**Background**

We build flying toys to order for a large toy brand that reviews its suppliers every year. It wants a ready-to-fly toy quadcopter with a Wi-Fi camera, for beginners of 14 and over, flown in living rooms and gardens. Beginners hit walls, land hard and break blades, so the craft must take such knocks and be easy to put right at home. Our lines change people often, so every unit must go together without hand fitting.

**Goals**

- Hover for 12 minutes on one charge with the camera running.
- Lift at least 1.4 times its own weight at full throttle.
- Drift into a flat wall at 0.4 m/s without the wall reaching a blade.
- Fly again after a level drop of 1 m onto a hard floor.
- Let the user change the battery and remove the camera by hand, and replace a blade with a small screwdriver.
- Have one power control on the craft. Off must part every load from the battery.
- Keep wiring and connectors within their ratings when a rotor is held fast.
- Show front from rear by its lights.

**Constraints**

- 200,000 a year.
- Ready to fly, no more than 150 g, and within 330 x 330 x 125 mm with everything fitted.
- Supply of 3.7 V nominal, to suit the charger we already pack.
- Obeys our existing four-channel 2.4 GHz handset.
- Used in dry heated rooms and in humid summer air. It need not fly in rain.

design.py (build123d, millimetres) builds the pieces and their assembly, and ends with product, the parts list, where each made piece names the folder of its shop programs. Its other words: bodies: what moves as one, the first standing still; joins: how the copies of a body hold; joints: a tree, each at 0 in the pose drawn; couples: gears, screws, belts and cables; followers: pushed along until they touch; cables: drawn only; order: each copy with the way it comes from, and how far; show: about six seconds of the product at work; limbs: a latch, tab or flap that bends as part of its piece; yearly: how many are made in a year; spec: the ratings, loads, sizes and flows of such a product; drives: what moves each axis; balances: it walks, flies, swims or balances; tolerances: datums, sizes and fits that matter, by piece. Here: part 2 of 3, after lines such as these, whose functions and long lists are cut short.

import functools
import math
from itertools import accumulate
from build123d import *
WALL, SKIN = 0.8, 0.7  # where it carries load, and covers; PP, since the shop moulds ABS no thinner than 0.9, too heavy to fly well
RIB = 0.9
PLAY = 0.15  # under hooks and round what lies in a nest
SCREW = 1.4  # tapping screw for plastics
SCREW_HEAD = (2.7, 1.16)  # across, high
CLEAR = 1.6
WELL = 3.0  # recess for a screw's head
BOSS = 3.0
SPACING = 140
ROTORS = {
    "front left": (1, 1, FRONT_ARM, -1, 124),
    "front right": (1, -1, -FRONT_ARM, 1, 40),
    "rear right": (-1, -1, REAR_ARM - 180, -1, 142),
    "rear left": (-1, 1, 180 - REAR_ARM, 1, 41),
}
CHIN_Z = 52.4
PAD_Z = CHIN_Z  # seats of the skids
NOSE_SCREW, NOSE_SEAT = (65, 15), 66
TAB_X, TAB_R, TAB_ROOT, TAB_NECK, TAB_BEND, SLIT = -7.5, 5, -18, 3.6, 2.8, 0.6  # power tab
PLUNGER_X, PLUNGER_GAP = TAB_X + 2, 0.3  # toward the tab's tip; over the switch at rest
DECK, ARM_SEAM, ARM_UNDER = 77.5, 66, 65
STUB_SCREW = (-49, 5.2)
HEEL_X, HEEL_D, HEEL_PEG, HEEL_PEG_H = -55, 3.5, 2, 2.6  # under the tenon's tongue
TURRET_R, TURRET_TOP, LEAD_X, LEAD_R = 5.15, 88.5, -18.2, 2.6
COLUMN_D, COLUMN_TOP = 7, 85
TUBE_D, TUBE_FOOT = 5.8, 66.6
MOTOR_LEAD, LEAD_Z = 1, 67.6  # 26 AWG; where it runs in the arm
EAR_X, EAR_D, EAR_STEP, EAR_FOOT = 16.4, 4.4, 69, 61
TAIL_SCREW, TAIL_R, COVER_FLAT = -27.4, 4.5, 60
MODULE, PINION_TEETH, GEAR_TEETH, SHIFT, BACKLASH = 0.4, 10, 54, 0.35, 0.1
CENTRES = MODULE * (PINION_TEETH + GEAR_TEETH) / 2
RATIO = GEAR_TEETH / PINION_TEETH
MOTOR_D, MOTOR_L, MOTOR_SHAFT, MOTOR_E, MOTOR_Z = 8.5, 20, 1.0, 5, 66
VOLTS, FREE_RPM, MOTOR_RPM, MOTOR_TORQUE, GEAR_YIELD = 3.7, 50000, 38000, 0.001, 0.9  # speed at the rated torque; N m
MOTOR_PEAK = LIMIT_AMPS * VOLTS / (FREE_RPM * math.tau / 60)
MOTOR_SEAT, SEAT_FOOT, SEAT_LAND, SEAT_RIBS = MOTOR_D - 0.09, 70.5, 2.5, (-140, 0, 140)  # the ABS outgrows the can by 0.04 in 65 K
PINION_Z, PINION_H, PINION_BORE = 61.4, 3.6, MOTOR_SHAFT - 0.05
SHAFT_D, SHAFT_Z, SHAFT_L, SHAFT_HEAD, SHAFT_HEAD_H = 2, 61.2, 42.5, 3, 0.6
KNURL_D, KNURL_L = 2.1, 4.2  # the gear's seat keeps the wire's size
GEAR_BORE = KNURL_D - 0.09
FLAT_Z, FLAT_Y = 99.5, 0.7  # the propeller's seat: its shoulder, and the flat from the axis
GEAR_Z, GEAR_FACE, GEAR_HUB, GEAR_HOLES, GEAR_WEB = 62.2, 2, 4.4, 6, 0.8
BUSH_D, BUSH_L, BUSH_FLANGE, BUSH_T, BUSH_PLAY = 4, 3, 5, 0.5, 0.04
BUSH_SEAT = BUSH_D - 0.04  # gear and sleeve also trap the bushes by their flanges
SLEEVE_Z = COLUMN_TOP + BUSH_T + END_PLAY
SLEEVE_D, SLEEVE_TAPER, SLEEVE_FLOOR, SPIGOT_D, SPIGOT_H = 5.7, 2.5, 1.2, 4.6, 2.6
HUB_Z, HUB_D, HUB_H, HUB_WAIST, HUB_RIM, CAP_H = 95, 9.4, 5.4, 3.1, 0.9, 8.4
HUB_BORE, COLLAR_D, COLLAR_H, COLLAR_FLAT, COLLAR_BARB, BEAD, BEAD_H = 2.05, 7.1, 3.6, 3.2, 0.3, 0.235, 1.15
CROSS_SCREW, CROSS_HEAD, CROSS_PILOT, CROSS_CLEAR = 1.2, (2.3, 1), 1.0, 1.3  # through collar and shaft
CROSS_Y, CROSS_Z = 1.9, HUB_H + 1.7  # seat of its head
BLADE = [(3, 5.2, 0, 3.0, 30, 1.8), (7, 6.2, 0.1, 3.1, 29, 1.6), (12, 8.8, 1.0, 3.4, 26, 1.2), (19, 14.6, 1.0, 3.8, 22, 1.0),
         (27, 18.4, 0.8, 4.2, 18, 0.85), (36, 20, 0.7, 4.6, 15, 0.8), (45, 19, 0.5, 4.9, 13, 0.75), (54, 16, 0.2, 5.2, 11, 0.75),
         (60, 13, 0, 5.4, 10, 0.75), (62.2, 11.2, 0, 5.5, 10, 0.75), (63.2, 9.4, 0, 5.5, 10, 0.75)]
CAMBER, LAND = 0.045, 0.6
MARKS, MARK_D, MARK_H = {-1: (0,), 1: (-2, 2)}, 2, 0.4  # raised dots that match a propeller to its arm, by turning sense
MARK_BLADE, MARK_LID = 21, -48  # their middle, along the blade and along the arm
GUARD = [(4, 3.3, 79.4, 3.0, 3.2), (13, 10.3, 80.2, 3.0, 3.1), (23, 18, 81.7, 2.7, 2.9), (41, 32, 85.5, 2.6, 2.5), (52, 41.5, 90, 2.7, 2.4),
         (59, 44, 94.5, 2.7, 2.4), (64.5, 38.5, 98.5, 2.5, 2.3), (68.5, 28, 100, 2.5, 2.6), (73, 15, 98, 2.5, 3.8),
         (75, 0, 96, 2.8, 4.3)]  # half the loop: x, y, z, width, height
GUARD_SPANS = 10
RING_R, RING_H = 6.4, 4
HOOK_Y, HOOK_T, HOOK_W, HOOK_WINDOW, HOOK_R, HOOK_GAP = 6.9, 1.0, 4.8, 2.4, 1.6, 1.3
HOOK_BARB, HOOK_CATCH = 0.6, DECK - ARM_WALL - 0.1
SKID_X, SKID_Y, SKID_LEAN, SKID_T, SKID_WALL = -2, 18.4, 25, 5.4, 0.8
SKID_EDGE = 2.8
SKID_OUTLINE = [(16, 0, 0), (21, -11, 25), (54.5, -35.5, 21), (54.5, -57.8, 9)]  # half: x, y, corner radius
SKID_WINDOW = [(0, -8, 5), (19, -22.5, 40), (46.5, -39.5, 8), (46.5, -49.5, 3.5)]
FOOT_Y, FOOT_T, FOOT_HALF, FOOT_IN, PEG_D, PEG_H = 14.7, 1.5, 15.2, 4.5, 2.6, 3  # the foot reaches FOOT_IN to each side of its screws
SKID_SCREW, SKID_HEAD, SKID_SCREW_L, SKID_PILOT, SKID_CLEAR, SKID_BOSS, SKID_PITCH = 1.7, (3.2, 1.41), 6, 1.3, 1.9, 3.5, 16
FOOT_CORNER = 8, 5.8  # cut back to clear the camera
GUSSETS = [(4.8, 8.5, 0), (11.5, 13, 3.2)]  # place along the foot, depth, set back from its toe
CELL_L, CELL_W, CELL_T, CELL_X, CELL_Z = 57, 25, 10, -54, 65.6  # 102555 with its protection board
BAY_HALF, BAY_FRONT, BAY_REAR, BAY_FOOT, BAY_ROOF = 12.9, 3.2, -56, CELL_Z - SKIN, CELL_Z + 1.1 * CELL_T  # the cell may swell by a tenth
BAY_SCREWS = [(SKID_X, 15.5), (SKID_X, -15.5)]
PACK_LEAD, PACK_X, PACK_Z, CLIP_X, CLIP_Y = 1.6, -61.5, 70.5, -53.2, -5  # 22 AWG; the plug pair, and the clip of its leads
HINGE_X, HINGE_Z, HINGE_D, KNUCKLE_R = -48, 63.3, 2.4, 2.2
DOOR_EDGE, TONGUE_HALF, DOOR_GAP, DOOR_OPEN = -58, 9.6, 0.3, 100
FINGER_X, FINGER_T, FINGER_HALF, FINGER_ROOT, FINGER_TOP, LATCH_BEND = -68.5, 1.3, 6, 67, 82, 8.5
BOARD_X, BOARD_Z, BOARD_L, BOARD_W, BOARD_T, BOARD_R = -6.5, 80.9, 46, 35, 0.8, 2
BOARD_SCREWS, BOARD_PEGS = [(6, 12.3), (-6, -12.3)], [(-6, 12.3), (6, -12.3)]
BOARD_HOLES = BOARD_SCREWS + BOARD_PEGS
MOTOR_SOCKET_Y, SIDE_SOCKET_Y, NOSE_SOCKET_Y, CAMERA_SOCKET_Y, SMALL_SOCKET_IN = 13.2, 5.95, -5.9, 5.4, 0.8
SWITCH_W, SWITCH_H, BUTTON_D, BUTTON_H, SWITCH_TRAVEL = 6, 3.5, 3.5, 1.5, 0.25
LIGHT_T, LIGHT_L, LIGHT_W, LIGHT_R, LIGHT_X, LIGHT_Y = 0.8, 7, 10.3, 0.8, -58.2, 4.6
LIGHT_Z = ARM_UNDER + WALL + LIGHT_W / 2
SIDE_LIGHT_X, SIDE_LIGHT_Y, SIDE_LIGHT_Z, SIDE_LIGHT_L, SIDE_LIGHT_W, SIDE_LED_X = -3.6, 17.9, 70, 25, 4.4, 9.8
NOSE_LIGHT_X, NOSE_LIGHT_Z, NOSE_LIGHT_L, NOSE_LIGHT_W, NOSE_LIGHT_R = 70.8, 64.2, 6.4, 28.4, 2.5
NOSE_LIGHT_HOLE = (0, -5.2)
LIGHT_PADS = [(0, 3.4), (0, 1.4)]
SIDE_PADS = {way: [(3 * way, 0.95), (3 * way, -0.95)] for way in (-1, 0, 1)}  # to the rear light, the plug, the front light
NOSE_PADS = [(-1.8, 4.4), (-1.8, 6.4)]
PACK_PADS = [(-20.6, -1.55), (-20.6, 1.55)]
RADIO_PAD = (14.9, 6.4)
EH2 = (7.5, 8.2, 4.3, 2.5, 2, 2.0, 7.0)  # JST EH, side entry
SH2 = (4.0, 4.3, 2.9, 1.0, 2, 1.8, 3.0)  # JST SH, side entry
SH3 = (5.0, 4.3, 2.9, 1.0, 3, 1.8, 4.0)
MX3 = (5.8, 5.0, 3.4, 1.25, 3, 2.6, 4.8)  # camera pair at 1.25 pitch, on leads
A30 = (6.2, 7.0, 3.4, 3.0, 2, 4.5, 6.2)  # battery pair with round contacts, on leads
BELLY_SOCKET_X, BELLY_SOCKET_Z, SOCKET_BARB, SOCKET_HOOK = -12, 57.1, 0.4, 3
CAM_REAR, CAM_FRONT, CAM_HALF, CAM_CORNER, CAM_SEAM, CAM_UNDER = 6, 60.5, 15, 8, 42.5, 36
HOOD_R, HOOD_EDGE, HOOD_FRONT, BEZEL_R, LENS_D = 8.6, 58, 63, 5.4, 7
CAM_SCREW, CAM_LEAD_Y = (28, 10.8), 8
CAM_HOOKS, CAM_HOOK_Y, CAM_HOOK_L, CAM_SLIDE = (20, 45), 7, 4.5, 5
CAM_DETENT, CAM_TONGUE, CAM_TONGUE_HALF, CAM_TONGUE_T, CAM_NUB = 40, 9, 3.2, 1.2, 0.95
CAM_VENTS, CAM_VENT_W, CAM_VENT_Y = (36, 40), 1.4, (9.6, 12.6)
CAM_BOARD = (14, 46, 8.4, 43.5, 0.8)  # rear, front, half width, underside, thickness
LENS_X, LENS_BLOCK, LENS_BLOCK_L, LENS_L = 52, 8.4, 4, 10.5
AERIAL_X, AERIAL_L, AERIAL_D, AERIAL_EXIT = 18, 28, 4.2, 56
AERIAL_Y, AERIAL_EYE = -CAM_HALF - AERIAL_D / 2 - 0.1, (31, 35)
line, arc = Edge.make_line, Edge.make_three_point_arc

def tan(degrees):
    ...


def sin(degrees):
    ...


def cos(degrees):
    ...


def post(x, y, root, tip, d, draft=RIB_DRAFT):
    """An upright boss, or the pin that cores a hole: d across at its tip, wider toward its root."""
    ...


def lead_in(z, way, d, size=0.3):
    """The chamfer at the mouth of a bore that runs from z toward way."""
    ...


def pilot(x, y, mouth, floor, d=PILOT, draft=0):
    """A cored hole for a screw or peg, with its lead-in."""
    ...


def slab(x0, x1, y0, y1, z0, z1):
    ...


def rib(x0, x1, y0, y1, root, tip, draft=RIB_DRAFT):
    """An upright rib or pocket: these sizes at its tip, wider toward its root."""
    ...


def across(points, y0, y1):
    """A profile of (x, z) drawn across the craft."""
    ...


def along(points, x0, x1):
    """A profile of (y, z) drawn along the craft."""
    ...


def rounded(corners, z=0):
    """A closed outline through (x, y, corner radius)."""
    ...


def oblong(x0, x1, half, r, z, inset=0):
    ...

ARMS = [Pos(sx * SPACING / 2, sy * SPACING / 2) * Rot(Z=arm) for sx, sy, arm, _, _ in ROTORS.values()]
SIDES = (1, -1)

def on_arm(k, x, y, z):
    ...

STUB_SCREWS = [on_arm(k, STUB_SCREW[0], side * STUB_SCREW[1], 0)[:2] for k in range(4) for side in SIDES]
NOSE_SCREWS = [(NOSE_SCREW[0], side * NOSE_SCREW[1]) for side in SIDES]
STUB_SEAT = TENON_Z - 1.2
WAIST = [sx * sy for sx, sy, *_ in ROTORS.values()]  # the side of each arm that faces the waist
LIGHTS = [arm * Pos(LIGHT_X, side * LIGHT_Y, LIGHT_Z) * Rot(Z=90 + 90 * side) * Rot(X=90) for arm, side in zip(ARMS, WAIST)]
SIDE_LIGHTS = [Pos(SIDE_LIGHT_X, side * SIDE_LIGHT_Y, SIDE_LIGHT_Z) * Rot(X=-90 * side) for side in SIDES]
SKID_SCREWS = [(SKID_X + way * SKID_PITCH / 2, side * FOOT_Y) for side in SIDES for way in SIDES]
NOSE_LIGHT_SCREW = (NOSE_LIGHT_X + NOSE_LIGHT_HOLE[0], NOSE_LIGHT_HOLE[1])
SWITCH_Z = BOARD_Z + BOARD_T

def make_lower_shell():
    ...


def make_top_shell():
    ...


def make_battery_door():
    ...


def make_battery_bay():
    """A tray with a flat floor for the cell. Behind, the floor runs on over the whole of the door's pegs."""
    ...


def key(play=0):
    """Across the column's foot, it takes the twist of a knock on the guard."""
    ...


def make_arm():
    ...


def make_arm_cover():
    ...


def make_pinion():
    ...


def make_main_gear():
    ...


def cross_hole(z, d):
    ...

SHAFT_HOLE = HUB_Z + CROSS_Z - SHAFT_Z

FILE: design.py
def make_rotor_shaft():
    """Knurled next to the head, where the gear sits. The flat and its shoulder set the propeller, so that the cross holes line up."""
    with BuildPart() as shaft:
        with BuildSketch(Plane.XZ):
            head, seat, r = SHAFT_HEAD / 2, KNURL_D / 2, SHAFT_D / 2
            Polygon((0, -SHAFT_HEAD_H), (head, -SHAFT_HEAD_H), (head, 0), (seat, 0), (seat, KNURL_L), (r, KNURL_L), (r, SHAFT_L - 0.4), (r - 0.25, SHAFT_L), (0, SHAFT_L), align=None)
        revolve(axis=Axis.Z)
        fillet(shaft.edges().filter_by(GeomType.CIRCLE).group_by(SortBy.RADIUS)[-1], 0.2)
        add([slab(-r, r, FLAT_Y, head, FLAT_Z - SHAFT_Z, SHAFT_L), cross_hole(SHAFT_HOLE, CROSS_CLEAR)], mode=Mode.SUBTRACT)
    return shaft.part


def make_bush():
    with BuildPart() as bush:
        add([post(0, 0, 0, BUSH_T - BUSH_L, BUSH_D, 0), post(0, 0, 0, BUSH_T, BUSH_FLANGE, 0)])
        chamfer(bush.edges().group_by(Axis.Z)[0], 0.3)
        Hole((SHAFT_D + BUSH_PLAY) / 2)
    return bush.part


SLEEVE_H = HUB_Z + SPIGOT_H - SLEEVE_Z


def make_shaft_sleeve():
    """A loose spacer: it runs on the upper bush's flange, and the propeller's spigot centres its top."""
    with BuildPart() as sleeve:
        add(post(0, 0, SLEEVE_H, 0, SLEEVE_D, SLEEVE_TAPER))
        with BuildPart(mode=Mode.SUBTRACT):
            add(post(0, 0, SLEEVE_H, SLEEVE_FLOOR, SLEEVE_D - 2 * SKIN, SLEEVE_TAPER))
            add([post(0, 0, 0, SLEEVE_FLOOR, SHAFT_D + 0.15, 0), lead_in(0, 1, SHAFT_D + 0.15)])
    return sleeve.part


def blade_line(row, sense, share):
    """A point of the blade's camber line; share runs from -1 at the trailing to 1 at the leading edge."""
    r, chord, lead, z, pitch, _ = row
    return Vector(r, sense * (lead + share * chord / 2), z + share * chord / 2 * tan(pitch) + CAMBER * chord * (1 - share**2))


def blade_section(row, sense):
    half = lambda share: Vector(0, 0, (LAND + (row[5] - LAND) * (1 - share**2)) / 2 / cos(row[4]))
    upper, lower = ([blade_line(row, sense, share) + half(share) * way for share in (-1, 0, 1)] for way in SIDES)
    return Wire([arc(*upper), line(upper[2], lower[2]), arc(*lower[::-1]), line(lower[0], upper[0])])


def bore_room(z0, z1):
    """The propeller's bore, with the flat that stops on the shaft's shoulder."""
    return post(0, 0, z0, z1, HUB_BORE, 0) - slab(-2, 2, FLAT_Y + 0.03, 2, FLAT_Z - HUB_Z, z1)


def propeller(sense):
    with BuildPart() as prop:
        r, top = HUB_D / 2, HUB_H + COLLAR_H
        with BuildSketch(Plane.XZ):  # the hub draws in toward the sleeve
            Polygon((0, HUB_RIM), (r - 0.5, HUB_RIM), (r - 0.1, HUB_RIM + 0.9), (r, HUB_WAIST), (r - 0.03, HUB_H), (0, HUB_H), align=None)
        revolve(axis=Axis.Z)
        blade = Solid.make_loft([blade_section(row, sense) for row in BLADE])
        add([blade, Rot(Z=180) * blade])
        # the same dots as on the top shell at its arm, on both blades for balance; they follow the blade's upper face
        add([Rot(Z=turn) * ((Pos(Z=MARK_H) * blade) & post(MARK_BLADE + x, 0, 0, top, MARK_D)) for turn in (0, 180) for x in MARKS[sense]])
        # collar: one flat seats the screw's head, both let the cap go oval over the two barbs
        with BuildPart():
            add(post(0, 0, HUB_H, top, COLLAR_D, 0))
            chamfer(edges().group_by(Axis.Z)[-1], 0.5)
            add(slab(-5, 5, -COLLAR_FLAT, CROSS_Y, HUB_H, top), mode=Mode.INTERSECT)
        r, tip = COLLAR_D / 2, COLLAR_D / 2 + COLLAR_BARB
        barb = [(r - 0.3, BEAD_H + 0.1), (tip, BEAD_H + 0.1), (tip, BEAD_H + 0.6), (r - 0.3, BEAD_H + 2.2)]
        barb = Solid.revolve(Face(Wire.make_polygon([(x, 0, HUB_H + z) for x, z in barb])), 360, Axis.Z) & slab(-5, 5, -1.2, 1.2, 0, top)
        add(barb)
        # bore with its flat, ring groove for the sleeve, and the cross hole
        with BuildPart(mode=Mode.SUBTRACT):
            add([bore_room(0, top), lead_in(HUB_RIM, 1, HUB_BORE, 0.4)])
            add(post(0, 0, 0, SPIGOT_H, HUB_D - 2.4) - post(0, 0, SPIGOT_H, 0, SPIGOT_D, SLEEVE_TAPER))
            add([cross_hole(CROSS_Z, CROSS_PILOT), cross_hole(CROSS_Z, CROSS_CLEAR) & slab(-2, 2, 0, 5, 0, top)])
    return prop.part


def make_propeller_cw():
    return propeller(-1)


def make_propeller_ccw():
    return propeller(1)


def make_hub_cap():
    """Its bead snaps over the collar's barbs; its wall keeps the cross screw from working out."""
    r, bore = HUB_D / 2 - 0.03, COLLAR_D / 2 + COLLAR_BARB + 0.02
    with BuildPart() as cap:
        with BuildSketch(Plane.XZ):
            with BuildLine():
                Spline((r, 0), (r - 0.42, CAP_H * 0.54), (r * 0.6, CAP_H * 0.885), (0, CAP_H), tangents=((-0.03, 1), (-1, 0)))
                Line((0, CAP_H), (0, CAP_H - SKIN))
                Spline((0, CAP_H - SKIN), (r * 0.5, CAP_H * 0.82), (r - 1.14, CAP_H * 0.52), (bore, BEAD_H + 0.7), tangents=((1, 0), (0.06, -1)))
                Polyline((bore, BEAD_H + 0.7), (bore, BEAD_H + 0.2), (bore - BEAD, BEAD_H), (bore - BEAD, 0.6), (bore + 0.05, 0), (r, 0))
            make_face()
        revolve(axis=Axis.Z)
    return cap.part


# ---------------------------------------------------------------- guard and skid
@functools.cache
def guard_stations():
    """Upright planes square to the loop, each with the rod's width and height."""
    rows = GUARD + [(x, -y, z, w, h) for x, y, z, w, h in GUARD[-2::-1]]
    points = [Vector(*row[:3]) for row in rows]
    run = [0, *accumulate((b - a).length for a, b in zip(points, points[1:]))]
    path, sizes = (Edge.make_spline(p, parameters=run).geom_adaptor() for p in (points, [Vector(s, *row[3:]) for s, row in zip(run, rows)]))
    stations = []
    for s in (run[-1] * k / (GUARD_SPANS * 4) for k in range(GUARD_SPANS * 4 + 1)):
        way, size = Vector(path.DN(s, 1)), sizes.Value(s)
        level = Vector(way.X, way.Y).normalized()
        stations.append((Plane(Vector(path.Value(s)), x_dir=(0, 0, 1), z_dir=level), size.Y(), size.Z() * way.length / way.dot(level)))
    return stations


def round_the_loop(section):
    """A section lofted along the guard, span by span."""
    wires = [section(*station) for station in guard_stations()]
    return [Solid.make_loft(wires[4 * k : 4 * k + 5]) for k in range(GUARD_SPANS)]


RING_WAIST = GUARD[0][2]


def hook_window(side):
    return slab(-HOOK_WINDOW / 2, HOOK_WINDOW / 2, side * (HOOK_Y - HOOK_GAP), side * 12, HOOK_CATCH, DECK + RING_H + 1)


def guard_hook(side):
    """A loop that arches off the ring and goes through the deck. Its barb points inward, so that a pull draws it tighter."""
    top, foot, y, root = DECK + RING_H, HOOK_CATCH - 1.8, HOOK_Y + HOOK_T, COLUMN_D / 2 + 1
    arch = [(root, top, 0), (y - 0.05, top, HOOK_R), (y + 0.02, foot, 0), (HOOK_Y + 0.05, foot, 0), (HOOK_Y - 0.02, top - HOOK_T, HOOK_R - HOOK_T), (root, top - HOOK_T, 0)]
    loop = Solid.extrude(Face(Plane.YZ.offset(-HOOK_W / 2) * rounded([(side * y, z, r) for y, z, r in arch])), (HOOK_W, 0, 0))
    tip = HOOK_Y - 0.1 - HOOK_BARB
    barb = [(tip, HOOK_CATCH), (tip, HOOK_CATCH - 0.4), (HOOK_Y + 0.1, foot), (HOOK_Y + 0.1, HOOK_CATCH)]
    return loop - hook_window(side) + along([(side * y, z) for y, z in barb], -HOOK_WINDOW / 2, HOOK_WINDOW / 2)


def make_guard():
    with BuildPart() as guard:
        add([post(0, 0, RING_WAIST, z, 2 * (RING_R - abs(z - RING_WAIST) * tan(2)), 2) for z in (DECK, DECK + RING_H)])
        fillet(guard.edges().group_by(Axis.Z)[-1], 0.6)
        add(round_the_loop(lambda plane, w, h: Wire([Edge.make_ellipse(h / 2, w / 2, plane)])))
        add([slab(-HOOK_W / 2, HOOK_W / 2, side * (HOOK_Y - HOOK_GAP), side * 9, DECK - 1, DECK + RING_H + 1) for side in SIDES], mode=Mode.SUBTRACT)
        add([guard_hook(side) for side in SIDES])
        add([post(0, 0, DECK, DECK + RING_H + 0.1, COLUMN_D + 0.05), lead_in(DECK, 1, COLUMN_D + 0.1), key(0.04)], mode=Mode.SUBTRACT)
    return guard.part


def mirrored(half):
    return half + [(-x, y, r) for x, y, r in half[::-1] if x]


def skid_line(corners, inset, out):
    """An outline, listed clockwise, drawn in by inset and set on the right skid's leaning plane, out from its inner face."""
    points, moved = [Vector(x, y) for x, y, _ in corners], []
    for k, (p, (_, _, r)) in enumerate(zip(points, corners)):
        a, b = (p - points[k - 1]).normalized(), (points[(k + 1) % len(points)] - p).normalized()
        inner = (a + b).cross(Vector(0, 0, 1)) / (1 + a.dot(b))
        moved.append((p.X + inner.X * inset, p.Y + inner.Y * inset, r and r + math.copysign(1, a.cross(b).Z) * inset))
    return Pos(0, -SKID_Y - out, PAD_Z) * Rot(X=90 - SKID_LEAN) * rounded(moved)


def skid_band(wall):
    """The round-backed loop between outline and window (wall 0), or its hollow."""
    back = [(0.1 + SKID_EDGE - (SKID_EDGE - wall) * cos(a), SKID_T - SKID_EDGE + (SKID_EDGE - wall) * sin(a)) for a in range(0, 91, 15)]
    outer = Solid.make_loft([skid_line(mirrored(SKID_OUTLINE), inset, out) for inset, out in [(wall, -wall), *back]], ruled=True)
    window = [(wall, -wall - 0.1), *back, (back[-1][0], SKID_T + 1)]
    return outer - Solid.make_loft([skid_line(mirrored(SKID_WINDOW), -inset, out) for inset, out in window], ruled=True)


def make_skid():
    with BuildPart() as skid:
        add(skid_band(0))
        add(skid_band(SKID_WALL), mode=Mode.SUBTRACT)  # hollow on the inner side
        # foot with gussets, and a peg between two screw holes
        back, toe, sole = SKID_WALL / 2 - SKID_Y - SKID_T, FOOT_IN - FOOT_Y, PAD_Z - FOOT_T
        heel, (short, cut) = back - FOOT_T * tan(SKID_LEAN), FOOT_CORNER
        foot = along([(-SKID_Y - 2, PAD_Z), (toe, PAD_Z), (toe, sole + 0.04), (heel, sole - 0.09), (back + 1.2, PAD_Z - 0.6)], -20, 20)
        plan = mirrored([(FOOT_HALF - short, toe, 0), (FOOT_HALF, toe - cut, 0), (FOOT_HALF + 0.3, -30, 0)])
        add(foot & Solid.extrude(Face(rounded(plan, PAD_Z)), (0, 0, -5)))
        web = Rot(X=-90) * rib(-SKID_WALL / 2, SKID_WALL / 2, -PAD_Z, 0, -35, toe)
        for x, depth, set_back in GUSSETS:
            gusset = along([(toe - set_back - 0.2, sole + 0.1), (back - depth * tan(SKID_LEAN), PAD_Z - depth), (heel, sole + 0.1)], -2, 2)
            add([Pos(side * x) * (gusset & web) for side in SIDES])
        tip = PAD_Z + PEG_H
        add([post(0, -FOOT_Y, PAD_Z, tip - 0.4, PEG_D), post(0, -FOOT_Y, tip - 0.4, tip, PEG_D - 0.7, 40)])
        add([post(way * SKID_PITCH / 2, -FOOT_Y, sole - 0.2, PAD_Z + 1, SKID_CLEAR, 0) for way in SIDES], mode=Mode.SUBTRACT)
    return skid.part


# ---------------------------------------------------------------- camera
def barrel(x0, x1, r0, r1):
    plane = Plane((x0, 0, CAM_SEAM), x_dir=(0, 0, 1), z_dir=(1, 0, 0))
    return Solid.make_cylinder(r0, x1 - x0, plane) if r0 == r1 else Solid.make_cone(r0, r1, x1 - x0, plane)


def camera_body(way, wall):
    """The upper (way 1) or lower half of the case from outside (wall 0), or its room."""
    far, corner = (CHIN_Z, 2.2) if way > 0 else (CAM_UNDER, 4)
    with BuildPart() as half:
        lines = [oblong(CAM_REAR, CAM_FRONT, CAM_HALF, CAM_CORNER, z, wall + (z - CAM_SEAM) * way * tan(3)) for z in (CAM_SEAM - way * 2, far - way * wall)]
        add(Solid.make_loft(lines, ruled=True))
        fillet(half.edges().group_by(Axis.Z)[-1 if way > 0 else 0], corner - wall)
        widest = HOOD_EDGE - wall / 3
        add(barrel(CAM_REAR + 11, widest, 5.2 - wall, HOOD_R - wall) + barrel(widest, HOOD_FRONT - wall, HOOD_R - wall, BEZEL_R - wall / 2))
        add(slab(0, 80, -30, 30, CAM_SEAM - way * wall, CAM_SEAM + way * 20), mode=Mode.INTERSECT)
    return half.part


def camera_openings():
    """Half in each shell: the lens, a slot that pinches the three leads, the aerial's wire and its eye."""
    lens = barrel(HOOD_FRONT - 3, HOOD_FRONT + 1, LENS_D / 2 + 0.1, LENS_D / 2 + 0.1)
    lead = slab(CAM_REAR - 1, CAM_REAR + 2, CAM_LEAD_Y - 1.2, CAM_LEAD_Y + 1.2, CAM_SEAM - 0.3, CAM_SEAM + 0.3)
    wire = Solid.make_cylinder(0.8, 5, Plane((AERIAL_EXIT, -CAM_HALF - 1, CAM_SEAM), x_dir=(0, 0, 1), z_dir=(0, 1, 0)))
    return [lens, lead, wire, Pos(0, AERIAL_Y) * barrel(AERIAL_EYE[0] - 1, AERIAL_EYE[1] + 1, *[AERIAL_D / 2 - 0.03] * 2)]


def aerial_eye(way):
    """Half of the ring that grips the aerial when the case is screwed shut."""
    r = AERIAL_D / 2 + SKIN
    ring = Pos(0, AERIAL_Y) * barrel(*AERIAL_EYE, r, r) + slab(*AERIAL_EYE, AERIAL_Y, SKIN - CAM_HALF - 0.1, CAM_SEAM - r, CAM_SEAM + r)
    return ring & slab(0, 80, -30, 0, CAM_SEAM, CAM_SEAM + way * 5)


def camera_nests(way):
    """Ribs that trap the board and the lens block."""
    rear, front, half, under, thick = CAM_BOARD
    root = CAM_SEAM + way * 12
    ribs = [rib(x - SKIN / 2, x + SKIN / 2, side * (half - 1.5), side * (half + 1.4), root, under + thick) for x in (rear + 5, front - 7) for side in SIDES]
    if way < 0:
        ribs += [rib(x, x + RIB, -2, 2, root, under + thick) for x in (rear - 0.1 - RIB, front + 0.1)]
    ribs += [rib(x, x + SKIN, -5.2, 5.2, root, CAM_SEAM + way * tip) for x, tip in ((LENS_X - SKIN - 0.1, 3), (LENS_X + LENS_BLOCK_L + 0.1, 0.1))]
    ribs += [rib(LENS_X - 0.5, LENS_X + LENS_BLOCK_L + 0.5, side * 2.5, side * (2.5 + SKIN), root, CAM_SEAM + way * 4) for side in SIDES]
    return [r & (camera_body(way, SKIN / 2) + slab(0, 80, -12, 12, CAM_SEAM - 3, CAM_SEAM + 3)) for r in ribs]


def camera_seats(way):
    rear, front, half, under, _ = CAM_BOARD
    edge = LENS_BLOCK / 2 + 0.05
    seats = [slab(LENS_X - 0.05, LENS_X + LENS_BLOCK_L + 0.05, -edge, edge, CAM_SEAM - edge, CAM_SEAM + edge),
             barrel(LENS_X, HOOD_FRONT - 2, LENS_D / 2 + 0.1, LENS_D / 2 + 0.1)]
    return seats + ([slab(rear - 0.05, front + 0.05, -half - 0.1, half + 0.1, under, under + 2)] if way < 0 else [])


def camera_windows():
    """Under each hook's lip, and round the detent's tongue."""
    z = (CHIN_Z - 2, CHIN_Z + WALL + PLAY)
    windows = [slab(x, x + CAM_HOOK_L, side * (CAM_HOOK_Y + 1.2), side * (CAM_HOOK_Y + 2.7), *z) for x in CAM_HOOKS for side in SIDES]
    root, half = CAM_DETENT - CAM_TONGUE, CAM_TONGUE_HALF
    return windows + [slab(root, CAM_DETENT + 2.3, -half - 1, half + 1, *z) - slab(root - 1, CAM_DETENT + 1.3, -half, half, 40, 60)]


CAM_SCREWS = [(CAM_SCREW[0], side * CAM_SCREW[1]) for side in SIDES]
CAM_SEAT = CAM_SEAM - 1.2


def camera_vents():
    with BuildPart() as vents:
        with BuildSketch(Plane.XY.offset(CAM_UNDER - 1)):
            with Locations(*[(x, side * sum(CAM_VENT_Y) / 2) for x in CAM_VENTS for side in SIDES]):
                SlotOverall(CAM_VENT_Y[1] - CAM_VENT_Y[0], CAM_VENT_W, rotation=90)
        extrude(amount=3.5)
    return vents.part


def make_camera_top():
    with BuildPart() as top:
        add(camera_body(1, 0))
        add(camera_body(1, SKIN), mode=Mode.SUBTRACT)
        add([*camera_nests(1), aerial_eye(1)])
        add([post(x, y, CHIN_Z - SKIN / 2, CAM_SEAM, BOSS) for x, y in CAM_SCREWS])
        # four hooks slide into the chin's keyholes, and a tongue clicks in
        lip, y = CHIN_Z + WALL + PLAY, CAM_HOOK_Y
        hook = [(y, CHIN_Z - 0.5), (y + 1.2, CHIN_Z - 0.5), (y + 1.2, lip), (y + 2.5, lip), (y + 2.5, lip + 1), (y, lip + 1)]
        add([along([(side * y, z) for y, z in hook], x, x + CAM_HOOK_L) for x in CAM_HOOKS for side in SIDES])
        add(rib(CAM_DETENT - CAM_TONGUE - 4, CAM_DETENT + 1.5, -CAM_TONGUE_HALF - 0.5, CAM_TONGUE_HALF + 0.5, CHIN_Z - 0.3, CHIN_Z - CAM_TONGUE_T))
        add(rib(CAM_SCREW[0] - SKIN / 2, CAM_SCREW[0] + SKIN / 2, -CAM_SCREW[1], CAM_SCREW[1], CHIN_Z - 0.3, CHIN_Z - 3))  # behind the tongue's root
        detent = [(-1.5, -0.5), (1, -0.5), (1, 0), (1 - CAM_NUB / tan(60), CAM_NUB), (0, CAM_NUB), (-1.5, 0)]
        add(across([(CAM_DETENT + x, CHIN_Z + z) for x, z in detent], -CAM_TONGUE_HALF, CAM_TONGUE_HALF))
        with BuildPart(mode=Mode.SUBTRACT):
            add(camera_openings() + camera_seats(1) + camera_windows())
            add([pilot(x, y, CAM_SEAM, CAM_SEAM + 5) for x, y in CAM_SCREWS])
    return top.part


def make_camera_bottom():
    with BuildPart() as bottom:
        add(camera_body(-1, 0))
        add(camera_body(-1, WALL), mode=Mode.SUBTRACT)
        add([*camera_nests(-1), aerial_eye(-1)])
        add([post(x, y, CAM_UNDER, CAM_SEAM, WELL + 2 * SKIN) & camera_body(-1, SKIN / 2) for x, y in CAM_SCREWS])
        with BuildPart(mode=Mode.SUBTRACT):
            add(camera_openings() + camera_seats(-1))
            add(camera_vents())
            add([post(x, y, CAM_UNDER - 1, CAM_SEAT, WELL) + post(x, y, CAM_SEAT - 1, CAM_SEAM + 1, CLEAR, 0) for x, y in CAM_SCREWS])
    return bottom.part


# ---------------------------------------------------------------- boards
def board(length, width, thick, r, holes=()):
    with BuildPart() as bare:
        with BuildSketch():
            RectangleRounded(length, width, r)
            if holes:
                with Locations(*holes):
                    Circle(CLEAR / 2, mode=Mode.SUBTRACT)
        extrude(amount=thick)
    return bare.part


def make_flight_board():
    return board(BOARD_L, BOARD_W, BOARD_T, BOARD_R, BOARD_HOLES)


def make_front_light():
    return board(LIGHT_L, LIGHT_W, LIGHT_T, LIGHT_R)


def make_rear_light():
    return board(LIGHT_L, LIGHT_W, LIGHT_T, LIGHT_R)


def make_side_light():
    return board(SIDE_LIGHT_L, SIDE_LIGHT_W, LIGHT_T, LIGHT_R)


def make_nose_light():
    return board(NOSE_LIGHT_L, NOSE_LIGHT_W, LIGHT_T, NOSE_LIGHT_R, [NOSE_LIGHT_HOLE])


# ---------------------------------------------------------------- bought parts
def make_motor_can():
    with BuildPart() as can:
        add(post(0, 0, 0, -MOTOR_L, MOTOR_D, 0))
        fillet(can.edges().group_by(Axis.Z)[-1], 0.4)
        add(post(0, 0, 0, 0.5, 3, 0))  # nose of the front bearing
        add([post(0, 0, -MOTOR_L, 0.4 - MOTOR_L, MOTOR_D - 1, 0), post(0, 0, 0.5, 2 - MOTOR_L, MOTOR_SHAFT + 0.06, 0)], mode=Mode.SUBTRACT)
    return can.part


def make_motor_shaft():
    with BuildPart() as shaft:
        add(post(0, 0, MOTOR_E, 3 - MOTOR_L, MOTOR_SHAFT, 0))
        chamfer(shaft.edges().group_by(Axis.Z)[-1], 0.1)
    return shaft.part


def make_battery():
    with BuildPart() as cell:
        add(slab(0, CELL_L, -CELL_W / 2, CELL_W / 2, 0, CELL_T))
        fillet(cell.edges().filter_by(Axis.X), 2)
        fillet(cell.faces().sort_by(Axis.X)[-1].edges(), 0.7)
    return cell.part


def plug_nose(size, play=0, grip=0):
    """The part of a plug that enters its socket, with its key; the socket grips its sides."""
    w, depth, h, *_ = size
    half = w / 2 - 0.5 - grip
    nose = slab(0, -0.6 * depth, -half, half, 0.5 - play, h - 0.6 + play)
    key = slab(0, -0.4 * depth, -0.6 - play, 0.6 + play, h / 2, h - 0.1 + 4 * play)
    return nose + key


def socket(size):
    """The mouth lies at x = 0 and faces +x; the underside at z = 0."""
    w, depth, h, *_ = size
    with BuildPart() as housing:
        add(slab(-depth, 0, -w / 2, w / 2, 0, h))
        add(plug_nose(size, 0.03, 0.015), mode=Mode.SUBTRACT)
    return housing.part


def plug(size):
    _, _, h, _, _, out, w = size
    with BuildPart() as housing:
        add([plug_nose(size), slab(0, out, -w / 2, w / 2, 0.4, h - 0.2)])
    return housing.part


def make_switch_body():
    with BuildPart() as body:
        add(slab(-SWITCH_W / 2, SWITCH_W / 2, -SWITCH_W / 2, SWITCH_W / 2, 0, SWITCH_H))
        add(post(0, 0, SWITCH_H, 0.6, BUTTON_D + 0.1, 0), mode=Mode.SUBTRACT)
    return body.part


def make_switch_button():
    with BuildPart() as button:
        add(post(0, 0, 0.6 + SWITCH_TRAVEL, SWITCH_H + BUTTON_H, BUTTON_D, 0))
        chamfer(button.edges().group_by(Axis.Z)[-1], 0.2)
    return button.part


def make_camera_board():
    rear, front, half, under, thick = CAM_BOARD
    with BuildPart() as module:
        add(slab(rear, front, -half, half, under, under + thick))
        # radio, video chip and the flat cable's socket
        for x0, x1, w, h in ((rear + 7, rear + 14, 3.5, 0.9), (rear + 17, rear + 23, 3, 0.9), (front - 4, front - 0.5, 6, 1.2)):
            add(slab(x0, x1, -w, w, under + thick, under + thick + h))
    return module.part


def make_lens_module():
    with BuildPart() as lens:
        add([slab(-LENS_BLOCK / 2, LENS_BLOCK / 2, -LENS_BLOCK / 2, LENS_BLOCK / 2, 0, LENS_BLOCK_L), post(0, 0, LENS_BLOCK_L, LENS_L, LENS_D, 0)])
        add(post(0, 0, LENS_L, LENS_L - 0.8, 2, 60), mode=Mode.SUBTRACT)
    return lens.part


def make_aerial():
    with BuildPart() as aerial:
        with BuildSketch():
            Polygon((-16, 0), (-16, 0.5), (-3, 0.5), (-3, 1.4), (0, AERIAL_D / 2), (AERIAL_L - 2, AERIAL_D / 2), (AERIAL_L, 1), (AERIAL_L, 0), align=None)
        revolve(axis=Axis.X)
    return aerial.part


def make_screw(length, d=SCREW, head=SCREW_HEAD):
    r, rim, top = d / 2, head[0] / 2, head[1]
    with BuildPart() as screw:
        with BuildSketch(Plane.XZ):
            Polygon((0, -length), (0.1 * d, -length), (r, 0.8 * d - length), (r, 0), (rim, 0), (rim, 0.58 * top), (0.68 * rim, top), (0, top), align=None)
        revolve(axis=Axis.Z)
        add([rib(-a, a, -b, b, top + 0.1, 0.4 * top, 12) for a, b in ((0.4 * d, 0.1), (0.1, 0.4 * d))], mode=Mode.SUBTRACT)  # cross recess
    return screw.part


# ---------------------------------------------------------------- places
UP = Rot(X=180)
BLADES = [Pos(sx * SPACING / 2, sy * SPACING / 2) * Rot(Z=blade) for sx, sy, _, _, blade in ROTORS.values()]
SENSES = [sense for _, _, _, sense, _ in ROTORS.values()]
MOTORS = [arm * Pos(-CENTRES, 0, MOTOR_Z) * UP for arm in ARMS]
SKIDS = [Pos(SKID_X) * Rot(Z=turn) for turn in (0, 180)]
on_edge = lambda sx, y, back=0: Pos(BOARD_X + sx * (BOARD_L / 2 - back), y, SWITCH_Z) * Rot(Z=90 - 90 * sx)
MOTOR_SOCKETS = [on_edge(sx, sy * MOTOR_SOCKET_Y) for sx, sy, *_ in ROTORS.values()]
LIGHT_SOCKETS = [on_edge(-1, side * SIDE_SOCKET_Y, SMALL_SOCKET_IN) for side in SIDES] + [on_edge(1, NOSE_SOCKET_Y, SMALL_SOCKET_IN)]
LINK_SOCKET = on_edge(1, CAMERA_SOCKET_Y, SMALL_SOCKET_IN)
PACK_SOCKET = Plane((PACK_X + A30[2] / 2, -1, PACK_Z), x_dir=(0, -1, 0), z_dir=(-1, 0, 0)).location
BELLY_SOCKET = Pos(BELLY_SOCKET_X - MX3[2] / 2, 0, BELLY_SOCKET_Z) * Rot(Y=90)

if __name__ == "__main__":
    arm, cover, guard, skid, cap = make_arm(), make_arm_cover(), make_guard(), make_skid(), make_hub_cap()
    pinion, gear, shaft, sleeve, bush = make_pinion(), make_main_gear(), make_rotor_shaft(), make_shaft_sleeve(), make_bush()
    can, motor_shaft, cw, ccw = make_motor_can(), make_motor_shaft(), make_propeller_cw(), make_propeller_ccw()
    front_light, rear_light, side_light = make_front_light(), make_rear_light(), make_side_light()
    short, long, cross, stout = make_screw(4), make_screw(5), make_screw(5, CROSS_SCREW, CROSS_HEAD), make_screw(SKID_SCREW_L, SKID_SCREW, SKID_HEAD)
    motor_socket, motor_plug, light_socket, light_plug = socket(EH2), plug(EH2), socket(SH2), plug(SH2)
    assembly = Compound(children=[
        Location() * make_lower_shell(),  # Lower shell-1

        Location() * make_top_shell(),  # Top shell-1
        Location() * make_battery_door(),  # Battery door-1
        Location() * make_battery_bay(),  # Battery bay-1
        *[place * arm for place in ARMS],  # Arm
        *[place * cover for place in ARMS],  # Arm cover
        *[place * guard for place in ARMS],  # Guard
        *[place * skid for place in SKIDS],  # Skid
        *[place * can for place, sense in zip(MOTORS, SENSES) if sense < 0],  # Motor can CW
        *[place * can for place, sense in zip(MOTORS, SENSES) if sense > 0],  # Motor can CCW
        *[place * motor_shaft for place, sense in zip(MOTORS, SENSES) if sense < 0],  # Motor shaft CW
        *[place * motor_shaft for place, sense in zip(MOTORS, SENSES) if sense > 0],  # Motor shaft CCW
        *[place * Pos(-CENTRES, 0, PINION_Z) * Rot(Z=180 / PINION_TEETH) * pinion for place in ARMS],  # Pinion
        *[place * Pos(Z=GEAR_Z) * gear for place in ARMS],  # Main gear
        *[place * Pos(Z=SHAFT_Z) * shaft for place in BLADES],  # Rotor shaft
        *[place * end * bush for place in ARMS for end in (Pos(Z=TUBE_FOOT) * UP, Pos(Z=COLUMN_TOP))],  # Bush
        *[place * Pos(Z=SLEEVE_Z) * sleeve for place in BLADES],  # Shaft sleeve
        *[place * Pos(Z=HUB_Z) * cw for place, sense in zip(BLADES, SENSES) if sense < 0],  # Propeller CW
        *[place * Pos(Z=HUB_Z) * ccw for place, sense in zip(BLADES, SENSES) if sense > 0],  # Propeller CCW
        *[place * Pos(Z=HUB_Z + HUB_H) * cap for place in BLADES],  # Hub cap
        Pos(CELL_X, 0, CELL_Z) * make_battery(),  # Battery-1
        PACK_SOCKET * socket(A30),  # Battery socket-1
        PACK_SOCKET * plug(A30),  # Battery plug-1
        Pos(BOARD_X, 0, BOARD_Z) * make_flight_board(),  # Flight board-1
        Pos(PLUNGER_X, 0, SWITCH_Z) * make_switch_body(),  # Power switch-1
        Pos(PLUNGER_X, 0, SWITCH_Z) * make_switch_button(),  # Switch button-1
        *[place * motor_socket for place in MOTOR_SOCKETS],  # Motor socket
        *[place * motor_plug for place in MOTOR_SOCKETS],  # Motor plug
        *[place * light_socket for place in LIGHT_SOCKETS],  # Light socket
        *[place * light_plug for place in LIGHT_SOCKETS],  # Light plug
        LINK_SOCKET * socket(SH3),  # Camera lead socket-1
        LINK_SOCKET * plug(SH3),  # Camera lead plug-1
        *[place * side_light for place in SIDE_LIGHTS],  # Side light
        *[place * front_light for place in LIGHTS[:2]],  # Front light
        *[place * rear_light for place in LIGHTS[2:]],  # Rear light
        Pos(NOSE_LIGHT_X, 0, NOSE_LIGHT_Z) * make_nose_light(),  # Nose light-1
        BELLY_SOCKET * socket(MX3),  # Camera socket-1
        BELLY_SOCKET * plug(MX3),  # Camera plug-1
        Location() * make_camera_top(),  # Camera top-1
        Location() * make_camera_bottom(),  # Camera bottom-1
        Location() * make_camera_board(),  # Camera board-1
        Pos(LENS_X, 0, CAM_SEAM) * Rot(Y=90) * make_lens_module(),  # Lens module-1
        Pos(AERIAL_X, AERIAL_Y, CAM_SEAM) * make_aerial(),  # Camera aerial-1
        *[Pos(x, y, STUB_SEAT) * UP * make_screw(6) for x, y in STUB_SCREWS],  # Stub screw
        *[Pos(x, y, NOSE_SEAT) * UP * long for x, y in NOSE_SCREWS],  # Nose screw
        *[place * Pos(x, 0, z) * UP * long for place in ARMS for x, z in ((TAIL_SCREW, ARM_SEAM - 1.2), (EAR_X, COVER_FLAT - 0.1))],  # Cover screw
        *[place * Pos(0, CROSS_Y + 0.03, HUB_Z + CROSS_Z) * Rot(X=-90) * cross for place in BLADES],  # Propeller screw
        *[Pos(x, y, BAY_FOOT + 1.2) * long for x, y in BAY_SCREWS],  # Bay screw
        *[Pos(BOARD_X + x, y, SWITCH_Z) * short for x, y in BOARD_SCREWS],  # Board screw
        Pos(*NOSE_LIGHT_SCREW, NOSE_LIGHT_Z + LIGHT_T) * short,  # Light screw-1
        *[Pos(x, y, PAD_Z - FOOT_T) * UP * stout for x, y in SKID_SCREWS],  # Skid screw
        *[Pos(x, y, CAM_SEAT) * UP * long for x, y in CAM_SCREWS],  # Camera screw
    ])


# ---------------------------------------------------------------- leads
def lead(d, colour, corners, body="frame"):
    """A lead from corner to corner, bent to a little over three diameters at each."""
    points = [Vector(p) for p in corners]
    ways = [(b - a).normalized() for a, b in zip(points, points[1:])]
    through = [(points[0], ways[0])]
    for k in range(1, len(ways)):
        reach = max(3.3 * d * tan(ways[k - 1].get_angle(ways[k]) / 2), 0.9 * d)
        through += [(points[k] - ways[k - 1] * reach, ways[k - 1]), (points[k] + ways[k] * reach, ways[k])]
    through.append((points[-1], ways[-1]))
    return {"d": d, "finish": f"{colour} pvc", "through": [[body, [round(v, 2) for v in p], [round(v, 3) for v in way]] for p, way in through]}


def pole(place, size, k, out=0):
    """Where lead k leaves a plug, or a point further out."""
    _, _, h, pitch, poles, length, _ = size
    return tuple((place * Pos(length + out, (k - (poles - 1) / 2) * pitch, h / 2)).position)


def motor_lead(k, n):
    sx, sy, *_ = list(ROTORS.values())[k]
    y, rear, away, down = (n - 0.5) * 1.05 * MOTOR_LEAD, MOTOR_Z + MOTOR_L, -WAIST[k], LEAD_X - 0.8
    level = [(down, 0), (TAIL_SCREW + 2, 2.9), (TAIL_SCREW - 4, 2.9), (STUB_SCREW[0] + 1, 1), (HEEL_X - 0.5, 3.6)]  # past the cover's boss and the heel
    run = [(-CENTRES, y, rear + 0.6), (down, y, rear + 0.95)] + [(x, y + aside * away, LEAD_Z) for x, aside in level]
    climb = [on_arm(k, -64, y + 3.6 * away, 69)] if sx > 0 else [on_arm(k, -64.5, y + 3.6 * away, 68.5), (-40.5 - y * sy, sy * 16.2, 74)]
    colours = ("red", "blue") if SENSES[k] < 0 else ("white", "black")
    return lead(MOTOR_LEAD, colours[n], [on_arm(k, *p) for p in run] + climb + [pole(MOTOR_SOCKETS[k], EH2, 1 - n, 7.5), pole(MOTOR_SOCKETS[k], EH2, 1 - n)])


def side_pad(sy, way, n, behind=0):
    """A wire hole of the side light on that side, or a point behind it."""
    return tuple((SIDE_LIGHTS[SIDES.index(sy)] * Pos(*SIDE_PADS[way][n], -behind)).position)


def light_lead(k, n):
    """From an arm's light to the side light, which passes the supply on."""
    sx, sy, *_ = list(ROTORS.values())[k]
    side, (x, y, z) = WAIST[k], side_pad(sy, sx, n, 2.2)
    height = LIGHT_Z + LIGHT_PADS[n][1]
    start = [on_arm(k, x, side * y, height) for x, y in ((LIGHT_X, LIGHT_Y), (LIGHT_X, 2.3), (-68, 2.3))]
    return lead(0.6, ("red", "black")[n], start + [(SIDE_LIGHT_X + sx * 17, y, z), (x, y, z), side_pad(sy, sx, n)])


def side_lead(sy, n):
    socket = LIGHT_SOCKETS[SIDES.index(sy)]
    (x, y, z), (back, wide, _), level = side_pad(sy, 0, n, 2.6 + 0.35 * sy * (1 - 2 * n)), pole(socket, SH2, n, 7), 78 - 0.7 * n
    return lead(0.6, ("red", "black")[n], [side_pad(sy, 0, n), (x, y, z), (x, y, level), (back, y, level), (back, wide, level), pole(socket, SH2, n, 7), pole(socket, SH2, n)])


def nose_lead(n):
    x, y = NOSE_LIGHT_X + NOSE_PADS[n][0], NOSE_PADS[n][1]
    return lead(0.6, ("red", "black")[n], [(x, y, NOSE_LIGHT_Z + LIGHT_T), (x, y, 71), pole(LIGHT_SOCKETS[2], SH2, n, 12), pole(LIGHT_SOCKETS[2], SH2, n)])


def battery_leads(n):
    """The cell's own lead, and the craft's, whose loop in the tail lets the pair be drawn out of the door."""
    x, y, z = pole(PACK_SOCKET, A30, 1 - n)
    colour, back, pad = ("red", "black")[n], y + A30[5] + A30[1], (BOARD_X + PACK_PADS[n][0], PACK_PADS[n][1])
    side, over = back + 5.4 + 1.7 * n, PACK_Z + 12.2 + 1.7 * n
    loop = [(x, back, z), (x, side, z), (x, side, over), (x, CLIP_Y, over), (CLIP_X + 6, CLIP_Y, over)]
    return [lead(PACK_LEAD, colour, [(CELL_X, y - 5.4, z), (x, y - 5.4, z), (x, y, z)], "battery"),
            lead(PACK_LEAD, colour, loop + [(CLIP_X + 15, pad[1], 87.5), (*pad, 87.5), (*pad, SWITCH_Z)])]


def camera_leads(n):
    """The camera's own lead, and the craft's, which runs under the bay's floor and up in front of it."""
    x, y, z = pole(BELLY_SOCKET, MX3, n)
    colour, spread, under, (ahead, wide, _) = ("red", "yellow", "black")[n], (n - 1) * 0.75, BAY_FOOT - 0.45, pole(LINK_SOCKET, SH3, n, 7.5)
    return [lead(0.7, colour, [(CAM_BOARD[0] + 2, 6.4 + spread, CAM_BOARD[3] - 0.3), *((CAM_REAR + dx, CAM_LEAD_Y + spread, CAM_SEAM) for dx in (2.5, -4)),
                               (-5, 13 + 2 * spread, 42), (x, 7 + 2 * spread, 43), (x, y, 47.5), (x, y, z)]),
            lead(0.7, colour, [(x, y, BELLY_SOCKET_Z + MX3[1]), (x, y, under), (BAY_FRONT, y, under), (ahead, wide, under), pole(LINK_SOCKET, SH3, n, 7.5), pole(LINK_SOCKET, SH3, n)])]


def aerial_leads():
    under, thick = CAM_BOARD[3:]
    x, y = BOARD_X + RADIO_PAD[0], RADIO_PAD[1]
    out = [(CAM_BOARD[1] - 2, -7, under + thick + 0.3), (AERIAL_EXIT - 6, -9.5, CAM_SEAM), (AERIAL_EXIT, -9.5, CAM_SEAM)]
    tip = AERIAL_X + AERIAL_L
    loop = [(x, y, CAM_SEAM) for x, y in ((AERIAL_EXIT, -23), (tip + 4.4, -23), (tip + 2.8, AERIAL_Y), (tip, AERIAL_Y))]
    return [lead(0.9, "black", out + loop),
            lead(0.3, "orange", [(CAM_BOARD[1] - 0.5, 0, under + thick + 0.7), (LENS_X, 0, under + thick - 0.2)]),
            lead(0.6, "white", [(x, y, SWITCH_Z), (x, y, 87), (x + 25, y, 90.6)])]


# ---------------------------------------------------------------- product
def moulded(folder, material, finish="white plastic"):
    return {"folder": folder, "material": material, "finish": finish}


def bought(name, material, finish, grams):
    return {"bought": name, "material": material, "finish": finish, "grams": grams}


def copies(name, *numbers):
    return [f"{name}-{n}" for n in numbers]


def put(names, way=None, travel=12):
    return {"put": names if isinstance(names, list) else [names], **({"from": list(way), "travel": travel} if way else {})}


ABOVE, BELOW = (0, 0, 1), (0, 0, -1)
# The motors are sold for one sense, seen on the shaft's end. The shaft points down and the gears reverse it, so a CW motor turns a CW rotor.
MOTOR_KINDS = {hand: f"coreless motor 8.5 x 20, {hand}, {colours} leads of 26 AWG, plain shaft 1, {VOLTS} V, {FREE_RPM} rpm" for hand, colours in (("CW", "red and blue"), ("CCW", "white and black"))}
SWITCH = "tactile switch 6 x 6 x 5, surface mount, 12 V 50 mA, 3.5 N, travel 0.25"
FOUR = range(1, 5)
PROPELLERS, CANS, MOTOR_SHAFTS = ([f"{piece} {hand}-{n}" for n in (1, 2) for hand in MOTOR_KINDS] for piece in ("Propeller", "Motor can", "Motor shaft"))
LIGHT_BOARDS = copies("Front light", 1, 2) + copies("Rear light", 1, 2) + copies("Side light", 1, 2)
NUMBERED = list(enumerate(ROTORS, 1))
SPINNING = ("Main gear", "Rotor shaft", "Shaft sleeve", "Propeller screw", "Hub cap")  # the sleeve is loose, and is only dragged round
PLUGS = {"Motor": 4, "Light": 3, "Camera lead": 1, "Battery": 1, "Camera": 1}
SOCKETS = [*copies("Motor socket", *FOUR), *copies("Light socket", 1, 2, 3), "Camera lead socket-1"]  # on the flight board


def joint(name, kind, at, axis, **more):
    return {"name": name, "type": kind, "on": "frame", "moves": name, "at": list(at), "axis": list(axis), **more}


def arm_steps(n):
    return [
        {"group": f"motor {n}", "steps": [put([CANS[n - 1], MOTOR_SHAFTS[n - 1]]), put(f"Pinion-{n}", BELOW, 6)]},
        {"group": f"spindle {n}", "steps": [put(f"Rotor shaft-{n}"), put(f"Main gear-{n}", ABOVE, SHAFT_L + 2)]},
        {"group": f"arm {n}", "steps": [
            put(f"Arm-{n}"), put(f"Bush-{2 * n - 1}", BELOW, 10), put(f"Bush-{2 * n}", ABOVE, 8),
            put(f"@motor {n}", BELOW, 28), put(f"@spindle {n}", BELOW, SHAFT_L + 4),
            put(f"Arm cover-{n}", BELOW), put(copies("Cover screw", 2 * n - 1, 2 * n), BELOW, 24)]},
    ]


def rotor_steps(n):
    blade = list(ROTORS.values())[n - 1][4]
    return [put(f"Guard-{n}", ABOVE, 32), put(f"Shaft sleeve-{n}", ABOVE, 20), put(PROPELLERS[n - 1], ABOVE),
            put(f"Propeller screw-{n}", (round(-sin(blade), 5), round(cos(blade), 5), 0), 8), put(f"Hub cap-{n}", ABOVE, 6)]


def spin(turns, seconds):
    return {"move": {f"{name} rotor": sense * 360 * n for name, sense, n in zip(ROTORS, SENSES, turns)}, "seconds": seconds, "steady": True}


product = {
    "name": "Toy camera quadcopter",
    "yearly": 200000,
    "balances": True,
    "pieces": {
        "Lower shell": moulded("lower_shell", "PP"),
        "Top shell": moulded("top_shell", "PP"),
        "Battery door": moulded("battery_door", "PP"),
        "Battery bay": moulded("battery_bay", "PP"),
        "Arm": moulded("arm", "ABS"),
        "Arm cover": moulded("arm_cover", "PP"),
        "Guard": moulded("guard", "PP"),
        "Skid": moulded("skid", "PP"),
        "Propeller CW": moulded("propeller_cw", "PP"),
        "Propeller CCW": moulded("propeller_ccw", "PP"),
        "Hub cap": moulded("hub_cap", "PP"),
        "Pinion": moulded("pinion", "acetal (POM)"),
        "Main gear": moulded("main_gear", "PA6"),
        "Shaft sleeve": moulded("shaft_sleeve", "PA6"),
        "Camera top": moulded("camera_top", "PP", "black plastic"),
        "Camera bottom": moulded("camera_bottom", "PP", "black plastic"),
        "Rotor shaft": {"folder": "rotor_shaft", "material": "stainless steel 304", "finish": "steel"},
        "Flight board": {"folder": "flight_board", "material": "FR4", "finish": "green plastic"},
        "Front light": {"folder": "front_light", "material": "FR4", "finish": "white plastic"},
        "Rear light": {"folder": "rear_light", "material": "FR4", "finish": "white plastic"},
        "Side light": {"folder": "side_light", "material": "FR4", "finish": "white plastic"},
        "Nose light": {"folder": "nose_light", "material": "FR4", "finish": "white plastic"},
        **{f"Motor can {hand}": bought(name, "steel, nickel plated", "nickel", 4.85) for hand, name in MOTOR_KINDS.items()},
        **{f"Motor shaft {hand}": bought(name, "stainless steel", "steel", 0.15) for hand, name in MOTOR_KINDS.items()},
        "Bush": bought("flanged sintered bush 2 x 4 x 3, flange 5 x 0.5", "sintered bronze, oil-soaked", "bronze", 0.21),
        "Battery": bought("lithium polymer pouch cell 102555, 3.7 V, 1200 mAh, 15 C, with 15 A protection board and PTC fuse", "foil pouch, lithium polymer", "silver foil", 25),
        "Battery socket": bought("battery socket A30 on leads, 2 poles, 15 A", "PA6", "white plastic", 0.3),
        "Battery plug": bought("battery plug A30, 2 poles, 15 A", "PA6", "white plastic", 0.3),
        "Power switch": bought(SWITCH, "PA6", "black plastic", 0.2),
        "Switch button": bought(SWITCH, "PA6", "white plastic", 0.04),
        "Motor socket": bought("socket JST S2B-EH, 2 poles, side entry, 3 A", "PA6", "white plastic", 0.2),
        "Motor plug": bought("plug JST EHR-2, 2 poles, 3 A", "PA6", "white plastic", 0.14),
        "Light socket": bought("socket JST SM02B-SRSS, 2 poles, side entry", "PA6", "white plastic", 0.05),
        "Light plug": bought("plug JST SHR-02V, 2 poles", "PA6", "white plastic", 0.03),
        "Camera lead socket": bought("socket JST SM03B-SRSS, 3 poles, side entry", "PA6", "white plastic", 0.06),
        "Camera lead plug": bought("plug JST SHR-03V, 3 poles", "PA6", "white plastic", 0.04),
        "Camera socket": bought("socket on leads, 3 poles, pitch 1.25", "PA6", "white plastic", 0.08),
        "Camera plug": bought("plug, 3 poles, pitch 1.25", "PA6", "white plastic", 0.06),
        "Camera board": bought("Wi-Fi camera module board, 3.7 V 0.9 W", "FR4", "green plastic", 1.8),
        "Lens module": bought("camera lens module 8.4 x 8.4, M7 lens, on a flat cable", "PC", "black plastic", 0.5),
        "Camera aerial": bought("2.4 GHz sleeve aerial on a coaxial lead", "PVC", "black plastic", 0.5),
        "Stub screw": {"bought": "TAPPING 1.4x6"},
        "Skid screw": {"bought": f"TAPPING {SKID_SCREW}x{SKID_SCREW_L}"},
        "Propeller screw": {"bought": "TAPPING 1.2x5"},
        **{f"{use} screw": {"bought": "TAPPING 1.4x4"} for use in ("Board", "Light")},
        **{f"{use} screw": {"bought": "TAPPING 1.4x5"} for use in ("Nose", "Cover", "Bay", "Camera")},
    },
    "tolerances": {  # the drive's press fits
        "Pinion": {"features": [{"at": [0, 0, PINION_H / 2], "d": PINION_BORE, "size": [-0.03, 0.03]}]},
        "Main gear": {"features": [{"at": [0, 0, GEAR_FACE / 2], "d": GEAR_BORE, "size": [-0.035, 0.035]}]},
        "Rotor shaft": {"features": [{"at": [0, 0, KNURL_L / 2], "d": KNURL_D, "size": [0, 0.04]}]},
        "Arm": {"features": [*({"at": [0, 0, z], "d": BUSH_SEAT, "size": [-0.05, 0.025]} for z in (TUBE_FOOT + BUSH_L / 2, COLUMN_TOP - BUSH_L / 2)),
                             {"at": [-CENTRES, 0, MOTOR_Z + MOTOR_L - SEAT_LAND / 2], "d": MOTOR_SEAT, "size": [-0.045, 0.045]}]},
    },
    "bodies": {
        "frame": ["Lower shell-1"],
        **{f"{name} rotor": [f"{piece}-{n}" for piece in SPINNING] + [PROPELLERS[n - 1]] for n, name in NUMBERED},
        **{f"{name} motor": [MOTOR_SHAFTS[n - 1], f"Pinion-{n}"] for n, name in NUMBERED},
        "door": ["Battery door-1"],
        "battery": ["Battery-1", "Battery plug-1", "Battery socket-1"],  # the pair is parted once it is drawn out of the door
        "button": ["Switch button-1"],
    },
    "joins": [
        *([f"Pinion-{n}", MOTOR_SHAFTS[n - 1], "press"] for n in FOUR),
        *([f"Main gear-{n}", f"Rotor shaft-{n}", "press"] for n in FOUR),
        *([CANS[n - 1], f"Arm-{n}", "press"] for n in FOUR),
        *([f"Arm-{n}", "Lower shell-1", "press"] for n in FOUR),
        *([f"Bush-{n}", f"Arm-{(n + 1) // 2}", "press"] for n in range(1, 9)),
        *([f"Hub cap-{n}", PROPELLERS[n - 1], "snap"] for n in FOUR),
        *([f"Guard-{n}", f"Arm-{n}", "snap"] for n in FOUR),
        *([name, "Flight board-1", "solder"] for name in ["Power switch-1", *SOCKETS]),
        # a plug is held by its contacts' friction and its latch
        *([f"{use} plug-{n}", f"{use} socket-{n}", "press"] for use, count in PLUGS.items() for n in range(1, count + 1)),
        *([name, "Lower shell-1", "snap"] for name in ("Camera socket-1", "Camera top-1")),
    ],
    "joints": [
        *(joint(f"{name} rotor", "hinge", on_arm(n - 1, 0, 0, DECK), ABOVE) for n, name in NUMBERED),
        *(joint(f"{name} motor", "hinge", on_arm(n - 1, -CENTRES, 0, MOTOR_Z), ABOVE) for n, name in NUMBERED),
        # the latch is a detent: a pull on the door's ribs bends it aside, and so does shutting the door
        joint("door", "hinge", (HINGE_X, 0, HINGE_Z), (0, -1, 0), range=[0, DOOR_OPEN], after={"latch": LATCH_BEND}, holds_by=["latch", "Top shell-1"]),
        joint("battery", "slide", (CELL_X, 0, CELL_Z + CELL_T / 2), (-1, 0, 0), range=[0, CELL_L], after={"latch": LATCH_BEND, "door": DOOR_OPEN}, comes_out=True),
        # the switch's own dome returns its button
        joint("button", "slide", (PLUNGER_X, 0, SWITCH_Z + SWITCH_H), BELOW, range=[0, SWITCH_TRAVEL], holds_by=["Switch button-1", "Power switch-1"]),
    ],
    "limbs": [
        {"name": "latch", "of": "Battery door-1", "box": [[FINGER_X - 0.5, -FINGER_HALF - 0.5, FINGER_ROOT], [FINGER_X + FINGER_T + 0.5, FINGER_HALF + 0.5, FINGER_TOP + 0.5]],
         "at": [FINGER_X + FINGER_T / 2, 0, FINGER_ROOT], "axis": [0, 1, 0], "range": [0, LATCH_BEND]},
        {"name": "power tab", "of": "Top shell-1", "box": [[TAB_ROOT + 0.5, -TAB_R - 0.2, SWITCH_Z + SWITCH_H], [TAB_X + TAB_R + 0.2, TAB_R + 0.2, 95]],
         "at": [TAB_ROOT + 0.5, 0, 92.7], "axis": [0, 1, 0], "range": [0, TAB_BEND]},
    ],
    "followers": [{"joint": "button", "between": ["Switch button-1", "power tab"], "toward": -1}],
    "couples": [{"follows": f"{name} motor", "drive": f"{name} rotor", "ratio": -RATIO, "between": [f"Pinion-{n}", f"Main gear-{n}"]} for n, name in NUMBERED],
    # A rotor hovers at 5200 rpm and 3.6 mN m; at full throttle it lifts 0.53 N, 1.6 times its share of the weight. The peak is what the current limit lets through.
    "drives": [{"joint": f"{name} rotor", "by": [CANS[n - 1], MOTOR_SHAFTS[n - 1]], "rated": round(MOTOR_TORQUE * RATIO * GEAR_YIELD, 4),
                "peak": round(MOTOR_PEAK * RATIO * GEAR_YIELD, 4), "speed": round(MOTOR_RPM / RATIO * 6), "brake": False} for n, name in NUMBERED],
